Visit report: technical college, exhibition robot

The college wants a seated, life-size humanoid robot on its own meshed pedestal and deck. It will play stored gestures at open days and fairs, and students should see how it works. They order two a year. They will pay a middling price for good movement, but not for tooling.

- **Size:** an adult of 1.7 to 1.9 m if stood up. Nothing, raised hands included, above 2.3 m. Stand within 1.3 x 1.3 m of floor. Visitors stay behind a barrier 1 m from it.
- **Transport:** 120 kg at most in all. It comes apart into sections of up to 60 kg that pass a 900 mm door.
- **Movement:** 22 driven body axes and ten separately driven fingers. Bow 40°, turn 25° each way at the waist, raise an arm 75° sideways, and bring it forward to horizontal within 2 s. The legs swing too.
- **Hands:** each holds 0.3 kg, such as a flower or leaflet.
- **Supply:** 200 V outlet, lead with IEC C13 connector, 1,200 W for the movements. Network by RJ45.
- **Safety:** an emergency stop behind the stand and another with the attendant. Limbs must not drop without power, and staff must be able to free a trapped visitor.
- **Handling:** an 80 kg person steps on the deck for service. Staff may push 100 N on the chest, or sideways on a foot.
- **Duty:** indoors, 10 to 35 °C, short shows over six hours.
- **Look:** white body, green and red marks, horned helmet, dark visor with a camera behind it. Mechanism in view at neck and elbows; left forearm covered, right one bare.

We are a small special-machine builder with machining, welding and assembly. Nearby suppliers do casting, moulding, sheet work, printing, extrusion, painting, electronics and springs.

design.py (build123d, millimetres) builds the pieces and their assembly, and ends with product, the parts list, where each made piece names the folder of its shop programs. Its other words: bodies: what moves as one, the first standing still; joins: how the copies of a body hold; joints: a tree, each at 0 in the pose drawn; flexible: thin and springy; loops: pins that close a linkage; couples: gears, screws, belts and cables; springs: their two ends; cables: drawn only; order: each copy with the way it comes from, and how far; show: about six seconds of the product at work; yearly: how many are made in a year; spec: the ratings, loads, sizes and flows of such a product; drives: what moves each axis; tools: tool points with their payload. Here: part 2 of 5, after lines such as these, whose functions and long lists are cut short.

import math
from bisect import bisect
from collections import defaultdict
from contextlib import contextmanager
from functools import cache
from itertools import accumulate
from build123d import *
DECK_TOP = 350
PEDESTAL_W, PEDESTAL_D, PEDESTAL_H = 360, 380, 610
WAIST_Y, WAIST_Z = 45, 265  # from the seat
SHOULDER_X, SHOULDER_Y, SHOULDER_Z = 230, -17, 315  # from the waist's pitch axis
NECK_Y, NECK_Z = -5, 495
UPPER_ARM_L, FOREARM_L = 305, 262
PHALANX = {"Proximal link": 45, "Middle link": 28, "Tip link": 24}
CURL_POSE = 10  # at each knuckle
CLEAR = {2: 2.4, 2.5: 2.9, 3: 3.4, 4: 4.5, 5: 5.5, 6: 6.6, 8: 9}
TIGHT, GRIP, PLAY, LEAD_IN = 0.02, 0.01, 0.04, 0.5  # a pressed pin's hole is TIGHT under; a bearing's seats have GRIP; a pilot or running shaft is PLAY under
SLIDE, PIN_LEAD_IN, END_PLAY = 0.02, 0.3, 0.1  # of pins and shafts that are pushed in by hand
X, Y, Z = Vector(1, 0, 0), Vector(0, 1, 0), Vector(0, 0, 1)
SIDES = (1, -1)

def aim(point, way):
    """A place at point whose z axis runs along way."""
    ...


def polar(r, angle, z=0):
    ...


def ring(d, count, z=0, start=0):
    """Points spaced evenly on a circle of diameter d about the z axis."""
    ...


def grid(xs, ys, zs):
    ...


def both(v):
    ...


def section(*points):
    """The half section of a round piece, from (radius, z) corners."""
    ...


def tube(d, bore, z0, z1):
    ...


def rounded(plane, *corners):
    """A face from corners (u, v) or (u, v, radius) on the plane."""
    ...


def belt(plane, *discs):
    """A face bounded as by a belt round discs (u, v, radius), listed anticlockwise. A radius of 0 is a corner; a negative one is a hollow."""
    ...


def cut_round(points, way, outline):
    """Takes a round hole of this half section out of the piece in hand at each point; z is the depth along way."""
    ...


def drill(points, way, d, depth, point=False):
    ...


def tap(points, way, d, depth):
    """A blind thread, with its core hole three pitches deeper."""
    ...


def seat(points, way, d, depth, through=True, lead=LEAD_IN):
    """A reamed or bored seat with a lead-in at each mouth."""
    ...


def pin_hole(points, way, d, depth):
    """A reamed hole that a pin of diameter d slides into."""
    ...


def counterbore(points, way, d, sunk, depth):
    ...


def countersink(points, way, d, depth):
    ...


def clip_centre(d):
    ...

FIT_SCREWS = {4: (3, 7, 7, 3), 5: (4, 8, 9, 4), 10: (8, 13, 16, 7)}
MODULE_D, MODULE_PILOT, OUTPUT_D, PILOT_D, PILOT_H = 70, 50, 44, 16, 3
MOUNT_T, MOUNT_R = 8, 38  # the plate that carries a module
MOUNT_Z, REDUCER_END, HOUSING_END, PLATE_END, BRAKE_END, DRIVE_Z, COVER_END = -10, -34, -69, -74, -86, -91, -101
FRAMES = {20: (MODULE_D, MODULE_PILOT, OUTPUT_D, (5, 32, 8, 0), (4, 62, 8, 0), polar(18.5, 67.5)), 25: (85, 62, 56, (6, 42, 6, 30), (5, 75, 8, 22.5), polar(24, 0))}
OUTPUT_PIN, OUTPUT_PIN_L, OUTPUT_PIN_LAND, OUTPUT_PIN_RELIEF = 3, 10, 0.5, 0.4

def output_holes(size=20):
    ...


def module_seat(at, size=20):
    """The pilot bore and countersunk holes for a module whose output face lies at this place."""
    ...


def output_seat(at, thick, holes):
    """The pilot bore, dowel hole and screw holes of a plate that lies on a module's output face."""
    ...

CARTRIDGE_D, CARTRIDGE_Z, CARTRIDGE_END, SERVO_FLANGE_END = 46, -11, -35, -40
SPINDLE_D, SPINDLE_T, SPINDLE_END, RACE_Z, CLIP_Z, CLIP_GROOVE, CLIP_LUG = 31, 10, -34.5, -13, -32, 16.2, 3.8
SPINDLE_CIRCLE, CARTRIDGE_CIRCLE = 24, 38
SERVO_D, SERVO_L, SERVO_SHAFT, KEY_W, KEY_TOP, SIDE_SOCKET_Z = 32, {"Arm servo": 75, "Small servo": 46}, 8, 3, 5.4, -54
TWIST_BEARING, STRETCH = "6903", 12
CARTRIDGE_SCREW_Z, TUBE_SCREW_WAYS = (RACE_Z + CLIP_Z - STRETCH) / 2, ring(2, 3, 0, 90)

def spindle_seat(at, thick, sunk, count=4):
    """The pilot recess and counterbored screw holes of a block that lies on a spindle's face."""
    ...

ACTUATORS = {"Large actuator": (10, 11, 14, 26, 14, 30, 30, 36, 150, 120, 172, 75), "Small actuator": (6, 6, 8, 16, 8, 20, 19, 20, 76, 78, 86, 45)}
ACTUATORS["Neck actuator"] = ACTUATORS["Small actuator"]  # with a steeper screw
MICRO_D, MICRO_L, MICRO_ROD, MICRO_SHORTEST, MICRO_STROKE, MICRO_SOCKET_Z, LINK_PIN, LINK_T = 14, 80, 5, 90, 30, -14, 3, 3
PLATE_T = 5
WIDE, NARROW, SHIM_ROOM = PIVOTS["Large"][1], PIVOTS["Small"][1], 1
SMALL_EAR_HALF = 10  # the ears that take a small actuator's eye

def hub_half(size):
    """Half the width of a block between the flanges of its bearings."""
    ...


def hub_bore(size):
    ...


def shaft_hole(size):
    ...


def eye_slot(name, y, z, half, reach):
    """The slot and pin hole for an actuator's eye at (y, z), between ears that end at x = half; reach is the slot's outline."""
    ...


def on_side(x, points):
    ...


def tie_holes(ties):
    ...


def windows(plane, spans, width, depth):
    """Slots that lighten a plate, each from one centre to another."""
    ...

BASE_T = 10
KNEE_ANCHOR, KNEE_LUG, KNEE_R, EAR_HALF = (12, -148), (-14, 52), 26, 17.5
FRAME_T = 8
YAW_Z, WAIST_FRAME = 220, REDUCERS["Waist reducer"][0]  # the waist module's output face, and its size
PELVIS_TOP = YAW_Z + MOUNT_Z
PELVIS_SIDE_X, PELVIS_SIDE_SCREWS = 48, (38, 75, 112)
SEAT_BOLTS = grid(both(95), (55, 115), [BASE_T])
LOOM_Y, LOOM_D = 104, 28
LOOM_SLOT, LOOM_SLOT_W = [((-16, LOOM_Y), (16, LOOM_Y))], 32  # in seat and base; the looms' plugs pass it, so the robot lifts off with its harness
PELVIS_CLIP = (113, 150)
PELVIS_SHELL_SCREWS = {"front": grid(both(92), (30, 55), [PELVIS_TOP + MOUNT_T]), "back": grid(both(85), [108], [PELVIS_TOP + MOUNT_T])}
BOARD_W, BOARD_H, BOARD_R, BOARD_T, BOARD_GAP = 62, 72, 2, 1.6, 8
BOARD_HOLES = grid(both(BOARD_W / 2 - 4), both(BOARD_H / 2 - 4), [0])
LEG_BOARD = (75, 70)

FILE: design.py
@cache
def make_pelvis_side():
    y, z = LEG_BOARD
    with BuildPart() as side:
        extrude(rounded(Plane.YZ, (28, BASE_T), (122, BASE_T), (122, PELVIS_TOP), (28, PELVIS_TOP)), FRAME_T / 2, both=True)
        tap(grid([0], PELVIS_SIDE_SCREWS, [BASE_T]), Z, 4, 12)
        tap(grid([0], PELVIS_SIDE_SCREWS, [PELVIS_TOP]), -Z, 4, 10)
        drill([(FRAME_T / 2, y + p.X, z + p.Y) for p in BOARD_HOLES], -X, 3, FRAME_T)
        drill(on_side(FRAME_T / 2, [PELVIS_CLIP]), -X, 4, FRAME_T)
        extrude(rounded(Plane.YZ, (46, 116, 10), (104, 116, 10), (104, 182, 10), (46, 182, 10)), FRAME_T, both=True, mode=Mode.SUBTRACT)
    return side.part


@cache
def make_pelvis_top():
    with BuildPart() as top:
        extrude(rounded(Plane.XY.offset(PELVIS_TOP), (-45, 2, 20), (45, 2, 20), (104, 18, 10), (104, 118, 10), (60, 128, 20), (-60, 128, 20), (-104, 118, 10), (-104, 18, 10)), MOUNT_T)
        module_seat(Pos(0, WAIST_Y, YAW_Z), WAIST_FRAME)
        countersink(grid(both(PELVIS_SIDE_X), PELVIS_SIDE_SCREWS, [PELVIS_TOP + MOUNT_T]), -Z, 4, MOUNT_T)
        drill(PELVIS_SHELL_SCREWS["front"] + PELVIS_SHELL_SCREWS["back"], -Z, CLEAR[4], MOUNT_T)
        drill([(0, LOOM_Y, PELVIS_TOP)], Z, LOOM_D, MOUNT_T)
    return top.part


# ---------------------------------------------------------------- waist and chest frame, from the waist's pitch axis
WAIST_BASE, WAIST_FLOOR, WAIST_FRONT, WAIST_LUG, WAIST_ANCHOR = YAW_Z - WAIST_Z, 12, -92, (-70, 0), (-58, 230)
WAIST_POCKET_Z, WAIST_GROOVE, WAIST_NOSE_HALF = -13, 2, 27.5
SHELF_Z, BEAM_Z, BEAM_RECESS = 262, 355, 3.5  # undersides
PITCH_X = 140  # the shoulder modules' output faces
SPINE_X, SPINE_SCREWS, SPINE_TIES = WIDE + FRAME_T / 2, (-62, -20, 22), [(18, 110)]
SHOULDER_PLATE_X, SHOULDER_SCREWS, PANEL_Y, PANEL_T = PITCH_X + MOUNT_Z + MOUNT_T / 2, (-52, 18), 32, 3
PANEL_SCREWS = grid(both(SHOULDER_PLATE_X), [PANEL_Y], (SHELF_Z + 28, BEAM_Z - 20))
CHEST_BOARDS = [(x, PANEL_Y + PANEL_T, (SHELF_Z + FRAME_T + BEAM_Z) / 2) for x in (-96, -32, 32, 96)]
CHEST_SHELL_SCREWS = {half: grid((-70, -52, 52, 70), [y], [SHELF_Z]) for half, y in (("front", -66), ("back", 52))}
# At the top both halves of the chest's shell are clamped to a lug on each end of the shoulder beam
CHEST_TOP_SEAM, SHELL_LUG_X, SHELL_LUG, SHELL_LUG_EYE = 5, 114, (26, 12, 17), 9
SHELL_LUGS, SHELL_LUG_SCREWS = grid(both(SHELL_LUG_X), [CHEST_TOP_SEAM], [BEAM_Z + FRAME_T]), grid(both(8), [0], [SHELL_LUG[2]])
LIFTING_EYES = grid(both(36), [-50], [BEAM_Z + FRAME_T])  # M8 eyes are screwed in through the neck's opening to lift the robot, with its helmet off
CHEST_LOOM_Y, SHELF_BACK, SHELF_TAIL, HAND_LOOM_D = 60, 72, 80, 7
# Cable clips by the bundle that they hold; those of the arms and the waist sit on the shelf's back edge
LEAD_CLIP, LIMB_CLIP, ARM_CLIP, WAIST_CLIP = 5, 12, 14, 22
ARM_CLIP_SCREWS, WAIST_CLIP_SCREW = grid(both(106), [SHELF_BACK], [SHELF_Z + FRAME_T / 2]), Vector(-clip_centre(WAIST_CLIP).Y, SHELF_TAIL, SHELF_Z + FRAME_T / 2)
NECK_FACE = BEAM_Z - CARTRIDGE_Z


@cache
def make_waist_block():
    y, z = WAIST_LUG
    half = hub_half("Large")
    with BuildPart() as block:
        extrude(belt(Plane.YZ, (0, 0, KNEE_R), (WAIST_FRONT + 5, z + 8, 5), (WAIST_FRONT, WAIST_BASE, 0), (34, WAIST_BASE, 0), (23, 4, 6)), half, both=True)
        hub_bore("Large")
        pin, _, width = ACTUATORS["Large actuator"][:3]
        windows(Plane.XY.offset(WAIST_POCKET_Z), [((0, y - 11.5), (0, y + 14))], width + 0.4, 50)
        windows(Plane.XY.offset(z), [((0, WAIST_FRONT - 5), (0, y))], width + 0.4, 50)  # the rod leans forward in a bow
        for s in SIDES:  # room for the pin's head and clip between the spine plates
            extrude(rounded(Plane.YZ.offset(s * WAIST_NOSE_HALF), (-100, -50), (y + 14, -50), (y + 14, 30), (-100, 30)), s * 5, mode=Mode.SUBTRACT)
        pin_hole([(WAIST_NOSE_HALF, y, z)], -X, pin, 2 * WAIST_NOSE_HALF)
        for x in both(13):  # grooves down the front
            with Locations((x, WAIST_FRONT, 0)):
                Box(4.4, 2 * WAIST_GROOVE, 100, mode=Mode.SUBTRACT)
        seat([Z * WAIST_BASE], Z, PILOT_D, PILOT_H + 0.5, through=False)
        drill([FRAMES[WAIST_FRAME][-1] + Z * WAIST_BASE], Z, OUTPUT_PIN + SLIDE, OUTPUT_PIN_L / 2 + 2, point=True)
        counterbore([p + Z * KNEE_R for p in output_holes(WAIST_FRAME)], -Z, FRAMES[WAIST_FRAME][3][0], KNEE_R - WAIST_BASE - WAIST_FLOOR, KNEE_R - WAIST_BASE)
    return block.part


@cache
def make_spine_plate():
    with BuildPart() as plate:
        extrude(belt(Plane.YZ, (0, 0, 28), (34, SHELF_Z, 0), (-76, SHELF_Z, 0), (-46, 150, 30)), FRAME_T / 2, both=True)
        seat([X * FRAME_T / 2], -X, shaft_hole("Large"), FRAME_T)
        pin_hole(on_side(FRAME_T / 2, [WAIST_ANCHOR]), -X, ACTUATORS["Large actuator"][0], FRAME_T)
        drill(on_side(FRAME_T / 2, tie_holes(SPINE_TIES)), -X, CLEAR[4], FRAME_T)
        tap(grid([0], SPINE_SCREWS, [SHELF_Z]), -Z, 4, 14)
        windows(Plane.YZ.offset(-FRAME_T / 2), [((-8, 56), (-22, 108)), ((-28, 158), (-8, 212))], 36, FRAME_T)
    return plate.part


@cache
def make_chest_shelf():
    top = SHELF_Z + FRAME_T
    with BuildPart() as shelf:
        extrude(rounded(Plane.XY.offset(SHELF_Z), (-140, -78, 10), (140, -78, 10), (140, SHELF_BACK, 10), (46, SHELF_BACK, 10), (30, SHELF_TAIL, 10),
                        (-30, SHELF_TAIL, 10), (-46, SHELF_BACK, 10), (-140, SHELF_BACK, 10)), FRAME_T)
        drill(grid(both(SPINE_X), SPINE_SCREWS, [top]) + grid(both(SHOULDER_PLATE_X), SHOULDER_SCREWS, [top]), -Z, CLEAR[4], FRAME_T)
        drill(CHEST_SHELL_SCREWS["front"] + CHEST_SHELL_SCREWS["back"], Z, 4, FRAME_T)
        tap([*ARM_CLIP_SCREWS, WAIST_CLIP_SCREW], -Y, 4, 7.5)
        windows(Plane.XY.offset(SHELF_Z), [((x, -24), (x, 2)) for x in both(85)], 56, FRAME_T)
        windows(Plane.XY.offset(SHELF_Z), [((0, -40), (0, 6))], 40, FRAME_T)
        drill([(0, CHEST_LOOM_Y, top)], -Z, 16, FRAME_T)  # the waist actuator's lead
    return shelf.part


@cache
def make_shoulder_plate():
    """The left one; the right one is the same, turned over."""
    low, high = SHELF_Z + FRAME_T, BEAM_Z
    middle = (low + high) / 2
    with BuildPart() as plate:
        extrude(rounded(Plane.YZ, (2 * SHOULDER_Y - PANEL_Y, low), (PANEL_Y, low), (PANEL_Y, high), (2 * SHOULDER_Y - PANEL_Y, high)), MOUNT_T / 2, both=True)
        module_seat(Pos(PITCH_X - SHOULDER_PLATE_X, SHOULDER_Y, SHOULDER_Z) * Rot(0, 90, 0))
        for z, way in ((low, Z), (high, -Z)):
            tap(grid([0], SHOULDER_SCREWS, [z]), way, 4, 9.5)
        for y, way in ((PANEL_Y, -Y), (2 * SHOULDER_Y - PANEL_Y, Y)):
            tap([(0, y, p.Z) for p in PANEL_SCREWS[:2]], way, 3, 6.5)
    return plate.part


@cache
def make_shoulder_beam():
    top = BEAM_Z + FRAME_T
    with BuildPart() as beam:
        extrude(rounded(Plane.XY.offset(BEAM_Z), (-140, -62, 6), (140, -62, 6), (140, PANEL_Y, 6), (-140, PANEL_Y, 6)), FRAME_T)
        drill(grid(both(SHOULDER_PLATE_X), SHOULDER_SCREWS, [top]), -Z, CLEAR[4], FRAME_T)
        drill([Z * top], -Z, SPINDLE_D + 0.6, FRAME_T)
        drill([Z * top], -Z, CARTRIDGE_CIRCLE + 8, BEAM_RECESS)  # sinks the screws' heads
        drill(ring(CARTRIDGE_CIRCLE, 3, top, 30), -Z, CLEAR[3], FRAME_T)
        windows(Plane.XY.offset(BEAM_Z), [((s * 62, SHOULDER_Y), (s * 74, SHOULDER_Y)) for s in SIDES], 48, FRAME_T)
        drill([lug + X * p.X for lug in SHELL_LUGS for p in SHELL_LUG_SCREWS], -Z, 4, FRAME_T)
        drill(LIFTING_EYES, -Z, 8, FRAME_T)
    return beam.part


@cache
def make_shell_lug():
    _, thick, high = SHELL_LUG
    with BuildPart() as lug:
        Box(*SHELL_LUG, align=(Align.CENTER, Align.CENTER, Align.MIN))
        drill(SHELL_LUG_SCREWS, -Z, CLEAR[4], high)
        drill([(0, thick / 2, SHELL_LUG_EYE)], -Y, CLEAR[4], thick)
    return lug.part


@cache
def make_board_panel():
    """It carries four limb boards, spreads their heat and stiffens the shoulders."""
    with BuildPart() as panel:
        extrude(rounded(Plane.XZ.offset(-PANEL_Y), (-140, SHELF_Z + 10, 4), (140, SHELF_Z + 10, 4), (140, BEAM_Z - 2, 4), (-140, BEAM_Z - 2, 4)), -PANEL_T)
        drill(PANEL_SCREWS, Y, CLEAR[3], PANEL_T)
        windows(Plane.XZ.offset(-PANEL_Y), [((s * 26, BEAM_Z - 4), (s * 42, BEAM_Z - 4)) for s in SIDES], 12, -PANEL_T)  # leads
        drill([(x + p.X, y, z + p.Y) for x, y, z in CHEST_BOARDS for p in BOARD_HOLES], -Y, 3, PANEL_T)
    return panel.part


@cache
def make_limb_board():
    with BuildPart() as board:
        with BuildSketch():
            RectangleRounded(BOARD_W, BOARD_H, BOARD_R)
        extrude(amount=BOARD_T)
        drill(BOARD_HOLES, Z, 3.2, BOARD_T)
    return board.part


# ---------------------------------------------------------------- neck and head
NECK_BASE_T, POST_Y, POST_D, POST_STEM, POST_SPIGOT, POST_STEP = 10, -40, 26, 15, 12, 62
NECK_LEVER, SMALL_HUB_R = 50, 15
NECK_ANCHOR = (NECK_Y + NECK_LEVER, NECK_BASE_T + 10)  # from the spindle's face
POST_L = NECK_Z - NECK_FACE - NECK_BASE_T - SMALL_HUB_R
POST_SCREWS, POST_PIN = grid(both(7.5), [0], [0]), 5
CROSS_W, CROSS_T, CROSS_SCREW_Y = 46, 12, 16  # the block between the cheeks of an elbow or the head
HEAD_DECK_Z, HEAD_DECK_T = 100, 5
HELMET_SCREWS, CAMERA_SCREWS = grid(both(45), both(42), [HEAD_DECK_Z]), grid(both(10), [-72], [HEAD_DECK_Z])


@cache
def make_neck_base():
    y, z = NECK_ANCHOR
    with BuildPart() as base:
        extrude(belt(Plane.XY, (0, POST_Y, 15), (0, 0, 19), (0, y, 13), (0, 0, 19)), NECK_BASE_T)
        extrude(belt(Plane.YZ, (y, z, 6), (y - 6, NECK_BASE_T, 0), (y + 6, NECK_BASE_T, 0)), SMALL_EAR_HALF, both=True)
        eye_slot("Small actuator", y, z, SMALL_EAR_HALF, [(y - 10, NECK_BASE_T + 2), (y + 10, NECK_BASE_T + 2), (y + 10, 40), (y - 10, 40)])
        spindle_seat(Pos(), NECK_BASE_T, 4)
        countersink([p + Y * POST_Y for p in POST_SCREWS], Z, 4, NECK_BASE_T)
    return base.part


@cache
def make_neck_post():
    r, stem, spigot, top, c = POST_D / 2, POST_STEM / 2, (POST_SPIGOT - PLAY) / 2, POST_L + 18, LEAD_IN
    with BuildPart() as post:
        revolve(section((0, 0), (r - c, 0), (r, c), (r, POST_STEP), (stem, POST_STEP + 5), (stem, POST_L), (spigot, POST_L), (spigot, top - c), (spigot - c, top), (0, top)), Axis.Z)
        tap(POST_SCREWS, Z, 4, 12)
        drill([(r, 0, POST_L + 9)], -X, POST_PIN + 0.02, POST_D)
    return post.part


@cache
def make_neck_head():
    y, r = POST_Y - NECK_Y, SMALL_HUB_R
    with BuildPart() as block:
        extrude(belt(Plane.YZ, (0, 0, r), (y - 7, 0, 4), (y - 7, 4 - r, 4)), hub_half("Small"), both=True)
        hub_bore("Small")
        seat([(0, y, -r)], Z, POST_SPIGOT, 2 * r, through=False)
        drill([(NARROW, y, 9 - r)], -X, POST_PIN - TIGHT, 2 * NARROW)
    return block.part


@cache
def make_cross_block():
    """Its face at z = 0 takes a spindle or the head's deck."""
    with BuildPart() as block:
        Box(2 * NARROW, CROSS_W, CROSS_T, align=(Align.CENTER, Align.CENTER, Align.MIN))
        spindle_seat(Pos(), CROSS_T, 4)
        for s in SIDES:
            tap(grid([s * NARROW], both(CROSS_SCREW_Y), [CROSS_T / 2]), -X * s, 4, 8.5)
    return block.part


@cache
def make_head_cheek():
    with BuildPart() as cheek:
        extrude(belt(Plane.YZ, (0, 0, 16), (NECK_LEVER, 0, 10), (CROSS_W / 2, HEAD_DECK_Z, 0), (-CROSS_W / 2, HEAD_DECK_Z, 0)), PLATE_T)
        seat([X * 0], X, shaft_hole("Small"), PLATE_T)
        pin_hole([Y * NECK_LEVER], X, ACTUATORS["Small actuator"][0], PLATE_T)
        drill(grid([0], both(CROSS_SCREW_Y), [HEAD_DECK_Z - CROSS_T / 2]), X, CLEAR[4], PLATE_T)
        windows(Plane.YZ, [((14, 34), (4, 64))], 30, PLATE_T)
    return cheek.part


@cache
def make_head_deck():
    with BuildPart() as deck:
        extrude(rounded(Plane.XY.offset(HEAD_DECK_Z), (-20, -82, 6), (20, -82, 6), (54, -48, 10), (54, 51, 9), (-54, 51, 9), (-54, -48, 10)), HEAD_DECK_T)
        drill(ring(SPINDLE_CIRCLE, 4, HEAD_DECK_Z), Z, 4, HEAD_DECK_T)
        drill(HELMET_SCREWS, Z, CLEAR[4], HEAD_DECK_T)
        drill(CAMERA_SCREWS, Z, CLEAR[3], HEAD_DECK_T)
    return deck.part


@cache
def make_camera():
    y, z = CAMERA_SCREWS[0].Y, HEAD_DECK_Z - 15
    with BuildPart() as camera:
        with Locations((0, y, z)):
            Box(30, 30, 30)
        add(aim((0, y - 15, z), -Y) * Solid.make_cylinder(9, 18))
        drill(CAMERA_SCREWS, -Z, 3, 6)
    return camera.part


# ---------------------------------------------------------------- shoulder and upper arm, from the shoulder's centre
ROLL_Y = -40  # the roll module's output face
YOKE_FLANGE_T, YOKE_NECK_T, BRACKET_Z, TUBE_D, TUBE_WALL, TUBE_BORE, SPIGOT_L = 10, 19, -44, 50, 3, CARTRIDGE_D, 24
TUBE_TOP, TWIST_Z, GROMMET_D = BRACKET_Z - FRAME_T, -176, 9
TUBE_STEP, TUBE_WINDOW_Z, TUBE_WINDOW_D, TUBE_CLIP_Z = TWIST_Z + STRETCH - SERVO_FLANGE_END, TWIST_Z + STRETCH - SIDE_SOCKET_Z, 16, -86
CHEEK_CLIP = (14, TWIST_Z - 30)
TUBE_SCREW_Z = (TUBE_TOP - SPIGOT_L / 2, TWIST_Z - CARTRIDGE_SCREW_Z)
# The shoulder cap hangs on the yoke, and a link from the arm lifts it clear as the arm rolls
# All three pivots are shoulder screws, driven from behind.
CAP_HINGE, CAP_CRANK, CAP_LINK_L, CAP_LINK_ANGLE = Vector(-10, ROLL_Y - 0.5, 59), Vector(10, 38, BRACKET_Z - FRAME_T / 2), 62, 44
CAP_PIN, CAP_PIN_L, CAP_LINK_PIN, CAP_LINK_PIN_L = 5, 16, 4, 4
CAP_LUG = CAP_CRANK + (X * CAP_LINK_L).rotate(Axis.Y, -CAP_LINK_ANGLE)
CAP_LINK_FACE = CAP_CRANK.Y - CAP_LINK_PIN_L / 2
EAR_SCREWS = grid((-66, -48), [CAP_HINGE.Y - PLATE_T / 2], [0])
ELBOW_ANCHOR = (-8, TWIST_Z - 19)
ELBOW_LEVER, ELBOW_LUG_ANGLE, ELBOW_SLOT_Y, ELBOW_BASE = 26, 136, -11.6, -28
ELBOW_LUG = (-polar(ELBOW_LEVER, ELBOW_LUG_ANGLE).Y, polar(ELBOW_LEVER, ELBOW_LUG_ANGLE).X)
ROLL_PLACE = Pos(0, ROLL_Y, 0) * Rot(90, 0, 0)
YOKE_HOLES = [p for p in output_holes() if abs(p.X) > 1]  # six: the yoke's neck stands over one of the other two


@cache
def make_shoulder_yoke():
    x, front, r = PITCH_X - SHOULDER_X, ROLL_Y - MOUNT_Z - MOUNT_T, OUTPUT_D / 2
    with BuildPart() as yoke:
        extrude(rounded(Plane.XY, (x, front), (MOUNT_R, front), (MOUNT_R, front + MOUNT_T), (-MOUNT_R, front + MOUNT_T), (-MOUNT_R, front + YOKE_NECK_T), (x + YOKE_FLANGE_T, front + YOKE_NECK_T), (x + YOKE_FLANGE_T, r), (x, r)), MOUNT_R, both=True)
        extrude(belt(Plane.XZ, (0, 0, MOUNT_R), (-52, r + 20, -20), (x, r, 0), (x, -r, 0), (-52, -r - 20, -20)), 60, both=True, mode=Mode.INTERSECT)
        module_seat(ROLL_PLACE)
        output_seat(Pos(x, 0, 0) * Rot(0, 90, 0), YOKE_FLANGE_T, YOKE_HOLES)
        tap([p + Y * PLATE_T for p in EAR_SCREWS], Y, 4, 9)
    return yoke.part


@cache
def make_cap_ear():
    x, z = CAP_HINGE.X, CAP_HINGE.Z
    with BuildPart() as ear:
        extrude(rounded(Plane.XZ.offset(-EAR_SCREWS[0].Y), (-73, -7, 5), (-34, -7, 5), (-22, 17, 20), (x + 6, 30, 10), (x + 6, z + 6, 5.5), (x - 6, z + 6, 5.5), (x - 10, 38, 20), (-42, 7, 10), (-73, 7, 5)), -PLATE_T)
        drill(EAR_SCREWS, Y, CLEAR[4], PLATE_T)
        drill([CAP_HINGE - Y * PLATE_T / 2], Y, FIT_SCREWS[CAP_PIN][0], PLATE_T)
    return ear.part


@cache
def make_arm_bracket():
    """Its hollow spigot is bonded and screwed into the arm's tube, round the end of the twist servo."""
    r, spigot, bore, end, wing = OUTPUT_D / 2, (TUBE_BORE - PLAY) / 2, SERVO_D + 2, TUBE_TOP - SPIGOT_L, CAP_CRANK.X + 4
    with BuildPart() as bracket:
        extrude(belt(Plane.XZ.offset(-ROLL_Y), (0, 0, r), (-r, TUBE_TOP, 0), (r, TUBE_TOP, 0)), FRAME_T)
        extrude(belt(Plane.XY.offset(TUBE_TOP), (-r, ROLL_Y, 0), (r, ROLL_Y, 0), (0, 0, TUBE_D / 2), (wing, CAP_LINK_FACE - 4, 4), (-wing, CAP_LINK_FACE - 4, 4), (0, 0, TUBE_D / 2)), FRAME_T)
        revolve(tube(2 * spigot, 0, end, TUBE_TOP), Axis.Z)
        drill([Z * end], Z, bore, BRACKET_Z - end)
        output_seat(ROLL_PLACE, FRAME_T, output_holes())
        tap(grid(both(CAP_CRANK.X), [CAP_LINK_FACE], [CAP_CRANK.Z]), -Y, FIT_SCREWS[CAP_LINK_PIN][0], 9)  # the cap's link, of the left or the right arm
        for p in TUBE_SCREW_WAYS:
            drill([p * spigot + Z * TUBE_SCREW_Z[0]], -p, 4, spigot - bore / 2 + 1)
    return bracket.part


@cache
def make_arm_tube():
    """Both ends are bored, for the bracket's spigot and for the twist cartridge, whose servo's flange stops on the step."""
    r, raw, bore, low, c = TUBE_D / 2, TUBE_D / 2 - TUBE_WALL, TUBE_BORE / 2, TWIST_Z + 1, 0.3
    upper, lower = TUBE_TOP - SPIGOT_L - 1, TUBE_STEP
    with BuildPart() as part:
        revolve(section((r, low), (r, TUBE_TOP), (bore + c, TUBE_TOP), (bore, TUBE_TOP - c), (bore, upper), (raw, upper), (raw, lower), (bore, lower), (bore, low + c), (bore + c, low)), Axis.Z)
        for p in TUBE_SCREW_WAYS:
            drill([p * r + Z * z for z in TUBE_SCREW_Z], -p, CLEAR[4], 4)
        drill([(0, r, TUBE_WINDOW_Z)], -Y, TUBE_WINDOW_D, 8)  # the twist servo is plugged in through this window
        drill([(0, r, TUBE_CLIP_Z)], -Y, 4, 4)
    return part.part


@cache
def make_elbow_cheek():
    half = CROSS_W / 2
    with BuildPart() as cheek:
        extrude(belt(Plane.YZ, (half, TWIST_Z, 0), (-half, TWIST_Z, 0), (0, -UPPER_ARM_L, 16), (half - 10, TWIST_Z - 75, 10)), PLATE_T)
        seat([-Z * UPPER_ARM_L], X, shaft_hole("Small"), PLATE_T)
        pin_hole(on_side(0, [ELBOW_ANCHOR]), X, ACTUATORS["Small actuator"][0], PLATE_T)
        drill(on_side(0, [CHEEK_CLIP]), X, 4, PLATE_T)
        drill(grid([0], both(CROSS_SCREW_Y), [TWIST_Z - CROSS_T / 2]), X, CLEAR[4], PLATE_T)
        drill(grid([0], [2], (TWIST_Z - 52, TWIST_Z - 82)), X, 13, PLATE_T)
    return cheek.part


# ---------------------------------------------------------------- forearm, from the elbow axis; +x is the back of the hand
DISC_D, DISC_T, ROD_L, MICRO_CIRCLE, ROD_CIRCLE = 74, 6, 60, 54, 60
REAR_DISC_Z = ELBOW_BASE + SERVO_FLANGE_END - DISC_T  # each disc is drawn from its face toward the hand
MID_DISC_Z = REAR_DISC_Z - ROD_L - DISC_T
HUB_Z, HUB_T, STEM_D, TANG_W, WRIST_PIN, WRIST_LEVER = MID_DISC_Z - ROD_L, 5, 20, 8, 5, 19
SHEATH_D, WIRE_D, CUFF_SCREW_ANGLE, LOOM_ANGLE = 3.5, 0.8, 90, 330  # a finger's tendon only pulls: a soft 7 x 19 stainless rope in a PTFE-lined sheath, which is bonded into its seats
WRIST_LINK_L, WRIST_FORK_Z, WRIST_SLOT_X = 83, 16 - FOREARM_L, WRIST_LEVER - 8


@cache
def make_elbow_block():
    y, z = ELBOW_LUG
    with BuildPart() as block:
        extrude(belt(Plane.YZ, (0, 0, SMALL_HUB_R), (y, z, 6.5), (-SPINDLE_D / 2, ELBOW_BASE, 0), (SPINDLE_D / 2, ELBOW_BASE, 0)), hub_half("Small"), both=True)
        hub_bore("Small")
        for s in SIDES:
            extrude(rounded(Plane.YZ.offset(s * SMALL_EAR_HALF), (-30, -30), (y + 7.5, -30), (y + 7.5, z + 7.5, 5.5), (-30, z + 7.5)), s * NARROW, mode=Mode.SUBTRACT)
        eye_slot("Small actuator", y, z, SMALL_EAR_HALF, [(-30, -30), (ELBOW_SLOT_Y, -30), (ELBOW_SLOT_Y, 20), (-30, 20)])
        spindle_seat(Pos(0, 0, ELBOW_BASE), SMALL_HUB_R - ELBOW_BASE, SMALL_HUB_R + 15, 2)
    return block.part


def cuff_screw(z):
    """Where the forearm cover's screw enters a disc's rim."""
    return polar(DISC_D / 2, CUFF_SCREW_ANGLE, z + DISC_T / 2)


@cache
def make_rear_disc():
    with BuildPart() as disc:
        revolve(tube(DISC_D, SERVO_D + 0.6, 0, DISC_T), Axis.Z)
        drill(ring(CARTRIDGE_CIRCLE, 3, 0, 30) + ring(MICRO_CIRCLE, 6), Z, CLEAR[3], DISC_T)
        drill(ring(ROD_CIRCLE, 3, 0, 30), Z, 4, DISC_T)
        tap([cuff_screw(0)], -Y, 3, 7)
        drill([polar(ROD_CIRCLE / 2, LOOM_ANGLE)], Z, GROMMET_D, DISC_T)
        with Locations(Rot(0, 0, LOOM_ANGLE) * Pos(ROD_CIRCLE / 2, 0, 0)):  # the loom is laid in from the rim with its plug on
            Box(DISC_D, HAND_LOOM_D + 0.2, 2 * DISC_T, align=(Align.MIN, Align.CENTER, Align.CENTER), mode=Mode.SUBTRACT)
    return disc.part


@cache
def make_middle_disc():
    with BuildPart() as disc:
        revolve(tube(DISC_D, 30, 0, DISC_T), Axis.Z)
        drill(ring(MICRO_CIRCLE, 6), Z, MICRO_D + 0.3, DISC_T)
        drill(ring(ROD_CIRCLE, 3, 0, 30), Z, CLEAR[4], DISC_T)
        tap([cuff_screw(0)], -Y, 3, 7)
    return disc.part

def sheath_seat(points, way, depth, through):
    """The sheath's ferrule stops on the step; the wire runs on without touching."""
    r, clear = SHEATH_D / 2 + 0.05, WIRE_D / 2 + 0.4
    cut_round(points, way, [(r, 0), (r, depth), (clear, depth + 0.6 * (r - clear)), (clear, through)])


@cache
def make_wrist_hub():
    r, stem, face, end, c = DISC_D / 2, STEM_D / 2, HUB_Z - HUB_T, -FOREARM_L - 8, LEAD_IN
    with BuildPart() as hub:
        revolve(section((0, HUB_Z), (r - c, HUB_Z), (r, HUB_Z - c), (r, face + 1), (r - 1, face), (24, face), (23.5, face - 8), (21, face - 16), (16, face - 23), (stem, face - 27), (stem, end + 2), (stem - 2, end), (0, end)), Axis.Z)
        with Locations((0, 0, WRIST_FORK_Z)):
            Box(STEM_D + 2, TANG_W + 0.3, 40, align=(Align.CENTER, Align.CENTER, Align.MAX), mode=Mode.SUBTRACT)
        drill([(0, stem, -FOREARM_L)], -Y, WRIST_PIN - TIGHT, STEM_D)
        drill([Z * HUB_Z], -Z, 18, 14, point=True)  # lightening
        drill(ring(ROD_CIRCLE, 3, HUB_Z, 30), -Z, CLEAR[4], HUB_T)
        with Locations((stem + 1, 0, HUB_Z)):
            Box(r, 6.5, 80, align=(Align.MIN, Align.CENTER, Align.CENTER), mode=Mode.SUBTRACT)  # the wrist link
        sheath_seat(ring(MICRO_CIRCLE, 6, face)[1:], Z, 3, HUB_T)
    return hub.part


@cache
def make_link(length, pin):
    with BuildPart() as link:
        extrude(belt(Plane.XY, (0, 0, pin / 2 + 2), (length, 0, pin / 2 + 2)), LINK_T)
        drill(grid((0, length), [0], [0]), Z, pin + 0.1, LINK_T)
    return link.part


# ---------------------------------------------------------------- hand, from the wrist axis; the left thumb lies toward -y
PALM_X, PALM_T, BUSH_D = -4, 3, 7
PALM_SCREWS = grid([PALM_X - PALM_T], [0], (-24, -35))
# Each digit: where its metacarpal starts on the palm, its fan angle toward the thumb, and its links
DIGITS = {"thumb": (-13, -25, 48, ("Middle link", "Tip link")), "index": (-18.5, -47, 11, tuple(PHALANX)), "middle": (-6.2, -48, 1, tuple(PHALANX)),
          "ring": (6.2, -48, -9, tuple(PHALANX)), "little": (18.5, -44, -20, tuple(PHALANX))}
CURL = {"Proximal link": 105, "Middle link": 90}  # of a digit's first link; the outer joints follow to 80 or 90
# Finger links run along +x from their pin, which lies along y; the palm's side is -z
FINGER_W, FINGER_R, TONGUE_W, TONGUE_R, FORK_GAP, FINGER_PIN, FINGER_PLAY, JOINT_REACH = 11, 4.5, 6.6, 3.3, 6.8, 2.5, 0.03, 8.5
METACARPAL_L, TAB_L, TAB_Z, TAB_SCREWS = 55, 19, -8.5, (4.5, 13.5)
# Inside each link a coupler crosses from an anchor pin on the back of the fork before it to a crank pin under the next link's tongue
COUPLER_BORE, COUPLER_T, COUPLER_W, COUPLER_EYE, FINGER_SLOT, SLOT_ROOF = 2, 2, 2.4, 2, 2.4, 3.3
COUPLER_PIN, COUPLER_PLAY = COUPLER_BORE + TIGHT, 0.05  # the smallest reamer is 2, so these pins are ground over size
FINGER_ANCHOR = (Z * FINGER_R).rotate(Axis.Y, 60)
CRANKS = {"Proximal link": (6.5, 52), "Middle link": (5.5, 42), "Tip link": (4.5, 27)}  # radius, and angle ahead of the palm's side
NEXT_LINK, SLOT_OPEN = dict(zip(PHALANX, list(PHALANX)[1:])), {"Proximal link": 13, "Middle link": 10, "Tip link": 6.5}
# The wire leaves the metacarpal in line with the first link's crank pin, and bends 5 degrees at most
KNUCKLE_ROOT, SHEATH_START, SHEATH_WAY, SHEATH_SEAT = 37, Vector(TAB_L, 0, -0.7), X.rotate(Axis.Y, 7), 15
# A torsion spring beside each knuckle opens the finger: 19 N mm when it is straight, where its weight asks 11, and 46 in the fist
SPRING_WIRE, SPRING_D, SPRING_TURNS, SPRING_PITCH, SPRING_BEND_R, SPRING_PRELOAD = 0.7, 7, 7, 0.8, 1, 75
SPRING_LEG, SPRING_HOLE, SPRING_HOOK, SPRING_Y = 11, 1, 2, FINGER_W / 2 + 1  # each leg is hooked into a hole, in the metacarpal and in the first link
SPRING_LEAN = math.degrees(math.asin(SPRING_D / 2 / SPRING_LEG))
SPRING_WRAP = 360 * SPRING_TURNS + 2 * SPRING_LEAN + CURL_POSE
SPRING_TIPS = [Vector(s * SPRING_LEG, FINGER_W / 2 - SPRING_HOOK, 0).rotate(Axis.Y, angle) for s, angle in ((-1, 0), (1, CURL_POSE))]
ARBOR_D, ARBOR_L, ARBOR_HEAD, KNUCKLE_PIN_L = 5, 7.5, (8, 1), 20


def crank_pin(link):
    r, angle = CRANKS[link]
    return (-Z * r).rotate(Axis.Y, -angle)


def coupler_length(link):
    return (X * PHALANX[link] + crank_pin(NEXT_LINK[link]) - FINGER_ANCHOR).length


def next_bend(link, bend):
    """How far the coupler in a link bends the next one."""
    (r, angle), back = CRANKS[NEXT_LINK[link]], FINGER_ANCHOR.rotate(Axis.Y, -bend) - X * PHALANX[link]
    between = math.acos((back.length ** 2 + r ** 2 - coupler_length(link) ** 2) / (2 * back.length * r))
    return 90 + angle - math.degrees(between + math.atan2(-back.Z, -back.X))


def wire_pull(link):
    """How much wire a digit's first link takes in when it curls fully: 10.3 for a finger, of a stroke of 20."""
    return (crank_pin(link) - crank_pin(link).rotate(Axis.Y, CURL[link])).X


def digit_place(name, side=1):
    """Where a metacarpal lies in the hand; side -1 gives the right hand."""
    y, z, fan, _ = DIGITS[name]
    along = Vector(0, -side * math.sin(math.radians(fan)), -math.cos(math.radians(fan)))
    return Location(Plane((PALM_X - TAB_Z, side * y, z), x_dir=along, z_dir=X))


def tab_screws(side=1):
    return [(digit_place(name, side) * Pos(x, 0, TAB_Z - PALM_T)).position for name in DIGITS for x in TAB_SCREWS]


@cache
def make_wrist_tang():
    with BuildPart() as tang:
        extrude(belt(Plane.XZ, (0, 0, 7), (PALM_X - 6.5, -16, -6.5), (PALM_X, -41, 0), (-PALM_X, -41, 0), (6.5 - PALM_X, -13, -6.5), (WRIST_LEVER, 0, 4)), TANG_W / 2, both=True)
        with Locations((WRIST_SLOT_X, 0, 0)):
            Box(16, LINK_T + 0.3, 30, align=(Align.MIN, Align.CENTER, Align.CENTER), mode=Mode.SUBTRACT)
        drill([Y * TANG_W / 2], -Y, BUSH_D, TANG_W)
        drill([(WRIST_LEVER, TANG_W / 2, 0)], -Y, LINK_PIN - TIGHT, TANG_W)
        drill([p + X * PALM_T for p in PALM_SCREWS], X, 3, -2 * PALM_X)
    return tang.part


@cache
def make_palm():
    """One piece serves both hands, turned over."""
    with BuildPart() as palm:
        extrude(rounded(Plane.YZ, (9, -18, 4), (-14, -18, 6), (-29, -32, 4), (-30, -64, 4), (-8, -68, 20), (8, -68, 20), (31, -60, 4), (24, -38, 10)), PALM_T / 2, both=True)
        drill([(PALM_T / 2, p.Y, p.Z) for p in PALM_SCREWS], -X, CLEAR[3], PALM_T)
        drill([(PALM_T / 2, p.Y, p.Z) for p in tab_screws()], -X, CLEAR[2.5], PALM_T)
    return palm.part


def fork_outline(x, anchored):
    return [(x, 0, FINGER_R)] + [(x + FINGER_ANCHOR.X, FINGER_ANCHOR.Z, FINGER_R - FINGER_ANCHOR.Z)] * anchored


def fork(x, root, anchored):
    """The forked end of a link, round the pin at x."""
    with Locations((root, 0, 0)):
        Box(40, FORK_GAP, 20, align=(Align.MIN, Align.CENTER, Align.CENTER), mode=Mode.SUBTRACT)
    seat([(x, FINGER_W / 2, 0)], -Y, FINGER_PIN - TIGHT, FINGER_W, lead=0.2)
    if anchored:
        seat([FINGER_ANCHOR + (x, FINGER_W / 2, 0)], -Y, COUPLER_BORE, FINGER_W, lead=0.2)


def tongue_outline(link):
    """From the link's back, under the anchor pin, round the pivot and the crank pin, to the palm's side."""
    crank, hollow = crank_pin(link), FINGER_ANCHOR * 1.2
    return [(hollow.X + 2.5, FINGER_R, 0), (hollow.X, hollow.Z, -2), (0, 0, TONGUE_R), (crank.X, crank.Z, COUPLER_EYE + 0.2), (crank.X + 5, -FINGER_R - 3, -3)]


def tongue(link):
    """The near end of a link: two cheeks beside the couplers' eyes."""
    with Locations((SLOT_OPEN[link], 0, 0)):
        Box(20, FINGER_SLOT, 20, align=(Align.MAX, Align.CENTER, Align.CENTER), mode=Mode.SUBTRACT)
    seat([Y * TONGUE_W / 2], -Y, FINGER_PIN + FINGER_PLAY, TONGUE_W, lead=0.2)
    seat([crank_pin(link) + Y * TONGUE_W / 2], -Y, COUPLER_BORE, TONGUE_W, lead=0.2)


@cache
def make_metacarpal():
    r, low = FINGER_R, TAB_Z + 5
    with BuildPart() as bar:
        extrude(belt(Plane.XZ, (TAB_L, r, 0), (TAB_L, -r, 0), *fork_outline(METACARPAL_L, True)), FINGER_W / 2, both=True)
        extrude(rounded(Plane.XZ, (0, TAB_Z), (TAB_L + 4, TAB_Z), (KNUCKLE_ROOT, -r), (KNUCKLE_ROOT, low), (0, low)), FINGER_W / 2, both=True)
        fork(METACARPAL_L, KNUCKLE_ROOT, True)
        drill([(METACARPAL_L - SPRING_LEG, FINGER_W / 2, 0)], -Y, SPRING_HOLE, FINGER_W / 2)
        drill(grid(TAB_SCREWS, [0], [TAB_Z]), Z, 2.5, 5)
        sheath_seat([SHEATH_START - SHEATH_WAY * 0.3], SHEATH_WAY, SHEATH_SEAT, KNUCKLE_ROOT - TAB_L + 1)
    return bar.part


@cache
def make_finger_link(name):
    """A channel that is open to the palm."""
    length, anchored = PHALANX[name], NEXT_LINK[name] in NEXT_LINK
    with BuildPart() as link:
        extrude(belt(Plane.XZ, *tongue_outline(name), *fork_outline(length, anchored)), FINGER_W / 2, both=True)
        with Locations(*[(JOINT_REACH - 10, s * (TONGUE_W / 2 + 2), 0) for s in SIDES]):
            Box(20, 4, 20, mode=Mode.SUBTRACT)
        with Locations((0, 0, SLOT_ROOF)):
            Box(2 * length, FINGER_SLOT, 20, align=(Align.CENTER, Align.CENTER, Align.MAX), mode=Mode.SUBTRACT)
        tongue(name)
        fork(length, length - JOINT_REACH, anchored)
        drill([(SPRING_LEG, FINGER_W / 2, 0)], -Y, SPRING_HOLE, FINGER_W / 2)
    return link.part


@cache
def make_finger_spring():
    """Drawn from the knuckle, with its coils as a plain ring."""
    r, wire, far = SPRING_D / 2, SPRING_WIRE / 2, SPRING_Y + SPRING_PITCH * SPRING_WRAP / 360
    with BuildPart() as spring:
        revolve(rounded(Plane.XY, *[(r + s * (wire + 0.02), y) for s, y in ((-1, SPRING_Y - wire - 0.02), (1, SPRING_Y - wire - 0.02), (1, far + wire + 0.02), (-1, far + wire + 0.02))]), Axis.Y)
        for tip, y, angle in zip(SPRING_TIPS, (SPRING_Y, far), (-SPRING_LEAN, SPRING_LEAN + CURL_POSE)):
            with BuildLine() as leg:
                FilletPolyline(tip, (tip.X, y, tip.Z), Vector(0, y, r).rotate(Axis.Y, angle), radius=SPRING_BEND_R)
            sweep(Face(Wire.make_circle(wire, Plane(tip, z_dir=Y))), leg.wire())
    return spring.part


@cache
def make_spring_arbor():
    """It is pressed onto the knuckle's pin, and its head keeps the spring's hooks in their holes."""
    r, bore, (head, thick) = ARBOR_D / 2, (FINGER_PIN - TIGHT) / 2, ARBOR_HEAD
    with BuildPart() as arbor:
        revolve(section((bore, 0), (r - PIN_LEAD_IN, 0), (r, PIN_LEAD_IN), (r, ARBOR_L), (head / 2, ARBOR_L), (head / 2, ARBOR_L + thick), (bore, ARBOR_L + thick)), Axis.Z)
    return arbor.part


@cache
def make_tip_link():
    length = PHALANX["Tip link"]
    with BuildPart() as link:
        extrude(belt(Plane.XZ, *tongue_outline("Tip link"), (length - 2.5, 0, 2.5)), TONGUE_W / 2, both=True)
        tongue("Tip link")
    return link.part


@cache
def make_coupler(link):
    length, r, waist = coupler_length(link), COUPLER_EYE, COUPLER_W / 2 + 2
    with BuildPart() as coupler:
        extrude(belt(Plane.XY, (0, 0, r), (2.5, -waist, -2), (length - 2.5, -waist, -2), (length, 0, r), (length - 2.5, waist, -2), (2.5, waist, -2)), COUPLER_T)
        drill(grid((0, length), [0], [0]), Z, COUPLER_PIN + COUPLER_PLAY, COUPLER_T)
    return coupler.part


# ---------------------------------------------------------------- deck and pedestal
DECK_W, DECK_FRONT, DECK_BACK, DECK_TUBE, DECK_WALL, DECK_FOOT = 1130, -755, 415, 40, 1.5, 10
DECK_L, DECK_Y = DECK_BACK - DECK_FRONT, (DECK_BACK + DECK_FRONT) / 2
DECK_LEG_L = DECK_TOP - DECK_FOOT - 2 * DECK_TUBE
POST, POST_WALL, PAD_T = 35, 2, 8
MIRROR_T = 5  # the mirror is the deck's floor plate, and bears a person who steps up for service
MESH_PITCH, MESH_WIRE = 35, 2.5
MESH_T, POST_WASHER_D = 2 * MESH_WIRE, 25  # two crossed layers; the posts stand on washers as thick, and their pads cover the snipped wires' ends
PEDESTAL_POST_L, OPENING_W, OPENING_D = PEDESTAL_H - POST - PAD_T, PEDESTAL_W - 2 * POST, PEDESTAL_D - 2 * POST
POST_FEET = grid(both((PEDESTAL_W - POST) / 2), (POST / 2, PEDESTAL_D - POST / 2), [0])
SEAT_PLATE_D, SEAT_PLATE_T = 140, 8
TOP_MESH_Y = 2 * POST + SEAT_PLATE_D  # the pedestal's back is open, for the plugs, the mains switch and the fuses
FRONT_LOW, FRONT_HIGH, FRONT_Y, FRONT_T, TAB = 8, 400, 3, 3, 25
FRONT_SCREWS = grid(both((OPENING_W - TAB) / 2), [FRONT_Y], (FRONT_LOW + 20, FRONT_HIGH - 20))
PANE, PANE_R, PANE_Z, PANE_T = (180, 250), 10, 220, 1.5  # the smoked pane on the front plate
SPEAKER_AT, SPEAKER_D = Vector(42, 42, 480), 170
SPEAKER_SCREWS = grid([SPEAKER_AT.X], (65, 125), [0])
# Cut tubes: length, size, wall, mitred
TUBES = {"Deck end rail": (DECK_W, DECK_TUBE, DECK_WALL, True), "Deck side rail": (DECK_L, DECK_TUBE, DECK_WALL, True), "Deck leg": (DECK_LEG_L, DECK_TUBE, DECK_WALL, False),
         "Deck bearer": (DECK_L - 2 * DECK_TUBE, DECK_TUBE, DECK_WALL, False), "Pedestal end rail": (PEDESTAL_W, POST, POST_WALL, True), "Pedestal side rail": (PEDESTAL_D, POST, POST_WALL, True),
         "Pedestal cross rail": (OPENING_W, POST, POST_WALL, False), "Pedestal post": (PEDESTAL_POST_L, POST, POST_WALL, False)}
MESHES = {"Deck mesh": (DECK_W - 2 * DECK_TUBE - 1, DECK_L - 2 * DECK_TUBE - 1), "Deck end mesh": (DECK_W - 2 * DECK_TUBE, DECK_LEG_L), "Deck side mesh": (DECK_L - 2 * DECK_TUBE, DECK_LEG_L),
          "Pedestal side mesh": (OPENING_D, PEDESTAL_H - POST - 2), "Pedestal front mesh": (OPENING_W, PEDESTAL_H - POST - FRONT_HIGH),
          "Pedestal top mesh": (OPENING_W, PEDESTAL_D - POST - TOP_MESH_Y)}
# A folded cover shuts all mains and 24 V gear in on the back of the front plate
BOX_W, BOX_LOW, BOX_HIGH, BOX_D, BOX_T, BOX_FLANGE, BOX_FLANGE_W = 280, 45, 363, 100, 2, 16, 220
BOX_FRONT, BOX_BACK = FRONT_Y + FRONT_T, FRONT_Y + FRONT_T + BOX_D
BOX_SCREWS = grid(both(90), [FRONT_Y], (BOX_LOW - 9, BOX_HIGH + 9))
BOX_VENT, BOX_VENTS = (44, 3), [z + 9 * k for z in (70, 275) for k in range(8)]  # low and high in each side
# The cover stays on once it is fitted. Its hatch lies over fuses, relay, contactors and controller, and the lid carries no socket
HATCH_AT, HATCH, HATCH_R, LID_LAP, CLINCH_HOLE, CLINCH_NUT = (52, (BOX_LOW + BOX_HIGH) / 2), (132, 280), 6, 14, 5.4, (7.9, 2)
LID_SCREWS = [Vector(HATCH_AT[0] + dx, BOX_BACK + BOX_T, HATCH_AT[1] + dz) for dx in both((HATCH[0] + LID_LAP) / 2) for dz in (-120, 0, 120)]
# Units on the back of the front plate: width, height, depth, screw spacing across and up (none: on a rail), and the middle of each
LOW_RAIL, HIGH_RAIL = (66, 112), (66, 288)
UNITS = {"Fuse block": (90, 50, 45, None, [(42, HIGH_RAIL[1])]), "Safety relay": (45, 90, 58, None, [(111, HIGH_RAIL[1])]), "Logic fuse": (12, 50, 45, None, [(4, LOW_RAIL[1])]),
         "Contactor": (54, 70, 58, None, [(40, LOW_RAIL[1]), (100, LOW_RAIL[1])]), "Power supply": (125, 250, 41, (100, 230), [(-72, 205)]), "Main controller": (110, 70, 30, (90, 50), [(55, 200)])}
# Top hat rails, EN 60715 35 x 7.5; a unit's back stands RAIL_LIFT off the plate
RAILS, RAIL_L, RAIL_W, RAIL_H, RAIL_LIFT = {"Fuse block": HIGH_RAIL, "Safety relay": HIGH_RAIL, "Logic fuse": LOW_RAIL, "Contactor": LOW_RAIL}, 140, 35, 7.5, 4.5
RAIL_HOLES = grid(both(RAIL_L / 2 - 12.5), [0], [0])
RAIL_SCREWS = [p + Vector(x, FRONT_Y, z) for x, z in (LOW_RAIL, HIGH_RAIL) for p in RAIL_HOLES]
# Fittings: hole, head, height outside, depth inside
FITTINGS = {"Stop button": (22, 40, 30, 45), "Network socket": (24, 29, 3, 28), "Loom socket": (20, 24, 8, 16), "Signal socket": (12, 16, 8, 16)}
# In two columns beside the hatch, with room for fingers round each; the signal sockets are keyed for stop button, loudspeaker, camera and pendant
SOCKET_SPOTS = [(x, z) for z in range(320, 100, -50) for x in (-60, -110)]
SOCKETS = {"Loom socket": SOCKET_SPOTS[:5], "Signal socket": SOCKET_SPOTS[5:9], "Network socket": SOCKET_SPOTS[9:]}
INLET, INLET_AT = (47, 27), (-85, 75)  # the cut-out of a fused IEC 60320 C14 inlet
EARTH_STUD, PLATE_STUD, COVER_STUD, LID_STUD, LUG_T = Vector(-70, 160, -SEAT_PLATE_T), Vector(-80, BOX_FRONT, 346), Vector(-85, BOX_BACK, 346), Vector(10, BOX_BACK + BOX_T, 325), 1.2
# One stop button stands clear on the pedestal's back; the attendant holds another on a lead, with the reset button and the brakes' release
STOP_AT, STOP_PLATE, STOP_PLATE_T, PENDANT, PENDANT_AT = Vector(18, PEDESTAL_D, 556), (70, 88), 2, (200, 70, 55), Vector(355, 520, 0)


@cache
def make_tube(name):
    """Along z, centred; mitres close toward +x."""
    length, size, wall, mitred = TUBES[name]
    with BuildPart() as part:
        with BuildSketch():
            RectangleRounded(size, size, wall + 1)
            RectangleRounded(size - 2 * wall, size - 2 * wall, 1, mode=Mode.SUBTRACT)
        extrude(amount=length / 2, both=True)
        for s in SIDES if mitred else ():
            split(bisect_by=Plane((0, 0, s * (length - size) / 2), z_dir=(1, 0, s)), keep=Keep.BOTTOM)
        if name == "Deck bearer":
            for s, d in ((1, CLEAR[8]), (-1, 16)):  # the bolts' heads pass through the lower wall
                drill([(s * size / 2, 0, p.Y - DECK_Y) for p in POST_FEET[:2]], -X * s, d, wall)
    return part.part


@cache
def make_mesh(name):  # welded wire, drawn with square wires in one plane
    w, h = MESHES[name]
    nx, ny = round(w / MESH_PITCH), round(h / MESH_PITCH)
    dx, dy = (w - MESH_WIRE) / nx, (h - MESH_WIRE) / ny
    cell = Wire.make_rect(dx - MESH_WIRE, dy - MESH_WIRE)
    with BuildPart() as mesh:
        extrude(Face(Wire.make_rect(w, h), [at * cell for at in GridLocations(dx, dy, nx, ny)]), MESH_WIRE, dir=Z, clean=False)
    return mesh.part


@cache
def make_deck_mesh():  # both layers are drawn, with square wires
    w, h = MESHES["Deck mesh"]
    wires = []
    for layer, (length, width) in enumerate(((h, w), (w, h))):
        count = round(width / MESH_PITCH)
        wire = Solid.make_box(MESH_WIRE, length, MESH_WIRE, Plane((-MESH_WIRE / 2, -length / 2, layer * MESH_WIRE)))
        wires += [Rot(0, 0, 90 * layer) * at * wire for at in GridLocations((width - MESH_WIRE) / count, 1, count + 1, 1)]
    with BuildPart() as mesh:
        add(wires)
        with Locations(*[p - Y * DECK_Y for p in POST_FEET]):
            Box(POST_WASHER_D + 2, POST_WASHER_D + 2, 4 * MESH_T, mode=Mode.SUBTRACT)
    return mesh.part


@cache
def make_mirror():
    with BuildPart() as sheet:
        extrude(rounded(Plane.XY, *[(s * (DECK_W / 2 - DECK_TUBE - 1), t * (DECK_L / 2 - DECK_TUBE - 1), 2) for s, t in ((1, 1), (-1, 1), (-1, -1), (1, -1))]), MIRROR_T)
        drill([p - Y * DECK_Y for p in POST_FEET], Z, 10, MIRROR_T)
    return sheet.part


@cache
def make_tapped_pad(size, thick, d):
    with BuildPart() as pad:
        Box(size, size, thick, align=(Align.CENTER, Align.CENTER, Align.MIN))
        drill([Z * 0], Z, d, thick)
    return pad.part


@cache
def make_seat_plate():
    with BuildPart() as plate:
        with Locations((0, POST + SEAT_PLATE_D / 2, -SEAT_PLATE_T / 2)):
            Box(OPENING_W, SEAT_PLATE_D, SEAT_PLATE_T)
        drill([p - Z * BASE_T for p in SEAT_BOLTS], -Z, 8, SEAT_PLATE_T)
        windows(Plane.XY, LOOM_SLOT, LOOM_SLOT_W, -SEAT_PLATE_T)
        drill([EARTH_STUD], Z, 4, SEAT_PLATE_T)
        countersink(SPEAKER_SCREWS, -Z, 5, SEAT_PLATE_T)
    return plate.part


@cache
def make_stop_plate():
    """Drawn from the button's axis."""
    (w, h), top = STOP_PLATE, PEDESTAL_H - STOP_AT.Z
    with BuildPart() as plate:
        extrude(rounded(Plane.XZ, (-w / 2, top - h, 8), (w / 2, top - h, 8), (w / 2, top - 3, 2), (-w / 2, top - 3, 2)), -STOP_PLATE_T)
        drill([Y * 0], Y, FITTINGS["Stop button"][0] + 0.5, STOP_PLATE_T)
    return plate.part


def box_holes():
    """The round holes in the cover's back: x, z and diameter."""
    return [(x, z, FITTINGS[name][0] + 0.5) for name, spots in SOCKETS.items() for x, z in spots] + [(COVER_STUD.X, COVER_STUD.Z, CLEAR[4])] + [(p.X, p.Z, CLINCH_HOLE) for p in LID_SCREWS]


@cache
def make_control_cover():
    """All bends have an inner radius of one thickness."""
    t, half, back, inner = BOX_T, BOX_W / 2, BOX_BACK, BOX_BACK - BOX_T
    low, high, foot = BOX_LOW, BOX_HIGH, BOX_FRONT + 2 * BOX_T
    with BuildPart() as cover:
        extrude(rounded(Plane.XY.offset(low + 2 * t), (half, BOX_FRONT), (half, back, 2 * t), (-half, back, 2 * t), (-half, BOX_FRONT), (t - half, BOX_FRONT), (t - half, inner, t), (half - t, inner, t), (half - t, BOX_FRONT)),
                high - low - 4 * t)
        extrude(rounded(Plane.YZ, (foot, low), (back, low, 2 * t), (back, high, 2 * t), (foot, high), (foot, high - t), (inner, high - t, t), (inner, low + t, t), (foot, low + t)), half - 2 * t, both=True)
        for z, s in ((low, -1), (high, 1)):
            tip, top = z + s * BOX_FLANGE, BOX_FRONT + t
            extrude(rounded(Plane.YZ, (foot + 1, z), (top, z, t), (top, tip), (BOX_FRONT, tip), (BOX_FRONT, z - s * t, 2 * t), (foot + 1, z - s * t)), BOX_FLANGE_W / 2, both=True)
        drill([p + Y * FRONT_T for p in BOX_SCREWS], Y, CLEAR[4], t)
        for x, z, d in box_holes():
            drill([(x, back, z)], -Y, d, t)
        with Locations((INLET_AT[0], back, INLET_AT[1])):
            Box(INLET[0] + 0.3, 4 * t, INLET[1] + 0.3, mode=Mode.SUBTRACT)
        with BuildSketch(Plane.XZ.offset(-back)):
            with Locations(HATCH_AT):
                RectangleRounded(*HATCH, HATCH_R)
        extrude(amount=t, mode=Mode.SUBTRACT)
        with BuildSketch(Plane.YZ):
            with Locations(*[(BOX_FRONT + BOX_D / 2, z) for z in BOX_VENTS]):
                SlotOverall(*BOX_VENT)
        extrude(amount=half, both=True, mode=Mode.SUBTRACT)
    return cover.part


@cache
def make_control_lid():
    with BuildPart() as lid:
        with BuildSketch(Plane.XZ.offset(-BOX_BACK)):
            with Locations(HATCH_AT):
                RectangleRounded(*(side + 2 * LID_LAP for side in HATCH), HATCH_R)
        extrude(amount=-BOX_T)
        drill([*LID_SCREWS, LID_STUD], -Y, CLEAR[4], BOX_T)
    return lid.part


@cache
def make_clinch_nut():
    """Its shank is pressed into a sheet that lies below z = 0."""
    (d, high), shank = CLINCH_NUT, (CLINCH_HOLE + TIGHT) / 2
    with BuildPart() as nut:
        revolve(section((2, 0.1 - BOX_T), (shank, 0.1 - BOX_T), (shank, 0), (d / 2, 0), (d / 2, high), (2, high)), Axis.Z)
    return nut.part


def unit_holes(name):
    spacing = UNITS[name][3]
    return grid(both(spacing[0] / 2), [0], both(spacing[1] / 2)) if spacing else []


def unit_screws(name):
    return [p + Vector(x, FRONT_Y, z) for x, z in UNITS[name][4] for p in unit_holes(name)]


def unit_back(name):
    return BOX_FRONT + RAIL_LIFT * (name in RAILS)


@cache
def make_din_rail():
    half = [(13.5, 0), (13.5, RAIL_H - 1), (RAIL_W / 2, RAIL_H - 1), (RAIL_W / 2, RAIL_H), (12.5, RAIL_H), (12.5, 1)]
    with BuildPart() as rail:
        extrude(rounded(Plane.YZ, *[(y, z) for z, y in half], *[(y, -z) for z, y in half[::-1]]), RAIL_L / 2, both=True)
        drill(RAIL_HOLES, Y, CLEAR[4], 1)
    return rail.part


@cache
def make_front_plate():
    w = OPENING_W / 2 - 1
    with BuildPart() as plate:
        extrude(rounded(Plane.XZ.offset(-FRONT_Y), (-w, FRONT_LOW, 2), (w, FRONT_LOW, 2), (w, FRONT_HIGH - 1, 2), (-w, FRONT_HIGH - 1, 2)), -FRONT_T)
        drill(FRONT_SCREWS, Y, CLEAR[5], FRONT_T)
        countersink([PLATE_STUD - Y * FRONT_T, *RAIL_SCREWS, *BOX_SCREWS, *[p for name in UNITS for p in unit_screws(name)]], Y, 4, FRONT_T)
    return plate.part


@cache
def make_front_pane():
    with BuildPart() as pane:
        with BuildSketch(Plane.XZ):
            RectangleRounded(*PANE, PANE_R)
        extrude(amount=PANE_T)
    return pane.part


@cache
def make_unit(name):
    w, h, d, *_ = UNITS[name]
    with BuildPart() as unit:
        Box(w, d, h, align=(Align.CENTER, Align.MIN, Align.CENTER))
        with Locations(*[(0, d, z) for z in both(h / 2)]):
            Box(w, 24, 20, mode=Mode.SUBTRACT)  # the terminals' steps
        if name in RAILS:
            Box(w, 2 * (RAIL_H - RAIL_LIFT), RAIL_W - 1.2, mode=Mode.SUBTRACT)  # its sprung latch is drawn as a barb
            with Locations((0, RAIL_H - RAIL_LIFT - 0.5, 0)):
                Box(w, 1, RAIL_W, mode=Mode.SUBTRACT)
        else:
            drill(unit_holes(name), Y, 4, 7)
    return unit.part


@cache
def make_speaker():
    r, top = SPEAKER_D / 2, PEDESTAL_H - SEAT_PLATE_T - SPEAKER_AT.Z
    with BuildPart() as speaker:
        add(aim((0, 0, 0), Y) * Solid.revolve(section((0, 12), (20, 18), (r - 14, 4), (r - 10, 0), (r, 0), (r, 80), (r - 25, 110), (0, 110)), 360, Axis.Z))
        with Locations((0, 53, top)):
            Box(24, 80, top - r + 15, align=(Align.CENTER, Align.CENTER, Align.MAX))
        drill([(0, p.Y - SPEAKER_AT.Y, top) for p in SPEAKER_SCREWS], -Z, 5, 11)
    return speaker.part


@cache
def make_fitting(name):
    hole, head, above, below = FITTINGS[name]
    neck = (hole + 6) / 2 if head > hole + 10 else head / 2
    with BuildPart() as fitting:
        revolve(section((0, -below), (hole / 2, -below), (hole / 2, 0), (neck, 0), (neck, above * 0.6), (head / 2 + 0.01, above * 0.61), (head / 2 - 1, above * 0.9), (head / 4, above), (0, above)), Axis.Z)
    return fitting.part


@cache
def make_pendant():
    length, width, high = PENDANT
    with BuildPart() as pendant:
        with BuildSketch():
            RectangleRounded(length, width, 12)
        extrude(amount=high)
        reset, release, selector, stop = [Vector(x, 0, high) for x in (-75, -37, 5, 65)]
        add(Pos(stop) * make_fitting("Stop button"))
        with Locations(reset, release, selector):
            Cylinder(11, 12)
        with Locations(selector):
            Box(6, 26, 30)
    return pendant.part


@cache
def make_inlet():
    with BuildPart() as inlet:
        Box(*INLET, 28, align=(Align.CENTER, Align.CENTER, Align.MAX))
        Box(INLET[0] + 4, INLET[1] + 4, 2.5, align=(Align.CENTER, Align.CENTER, Align.MIN))
        with Locations((8, 0, 0)):
            Box(24, 17, 32, mode=Mode.SUBTRACT)
    return inlet.part


# ---------------------------------------------------------------- sculpted bodies
# Rows run along x (across is y, high is z), along y (across is -x, high is z) or up z (across is x, high is y)
PLANES = {"x": Plane.XY, "y": Plane((0, 0, 0), x_dir=Y, z_dir=Z), "z": Plane((0, 0, 0), x_dir=Z, z_dir=Y)}
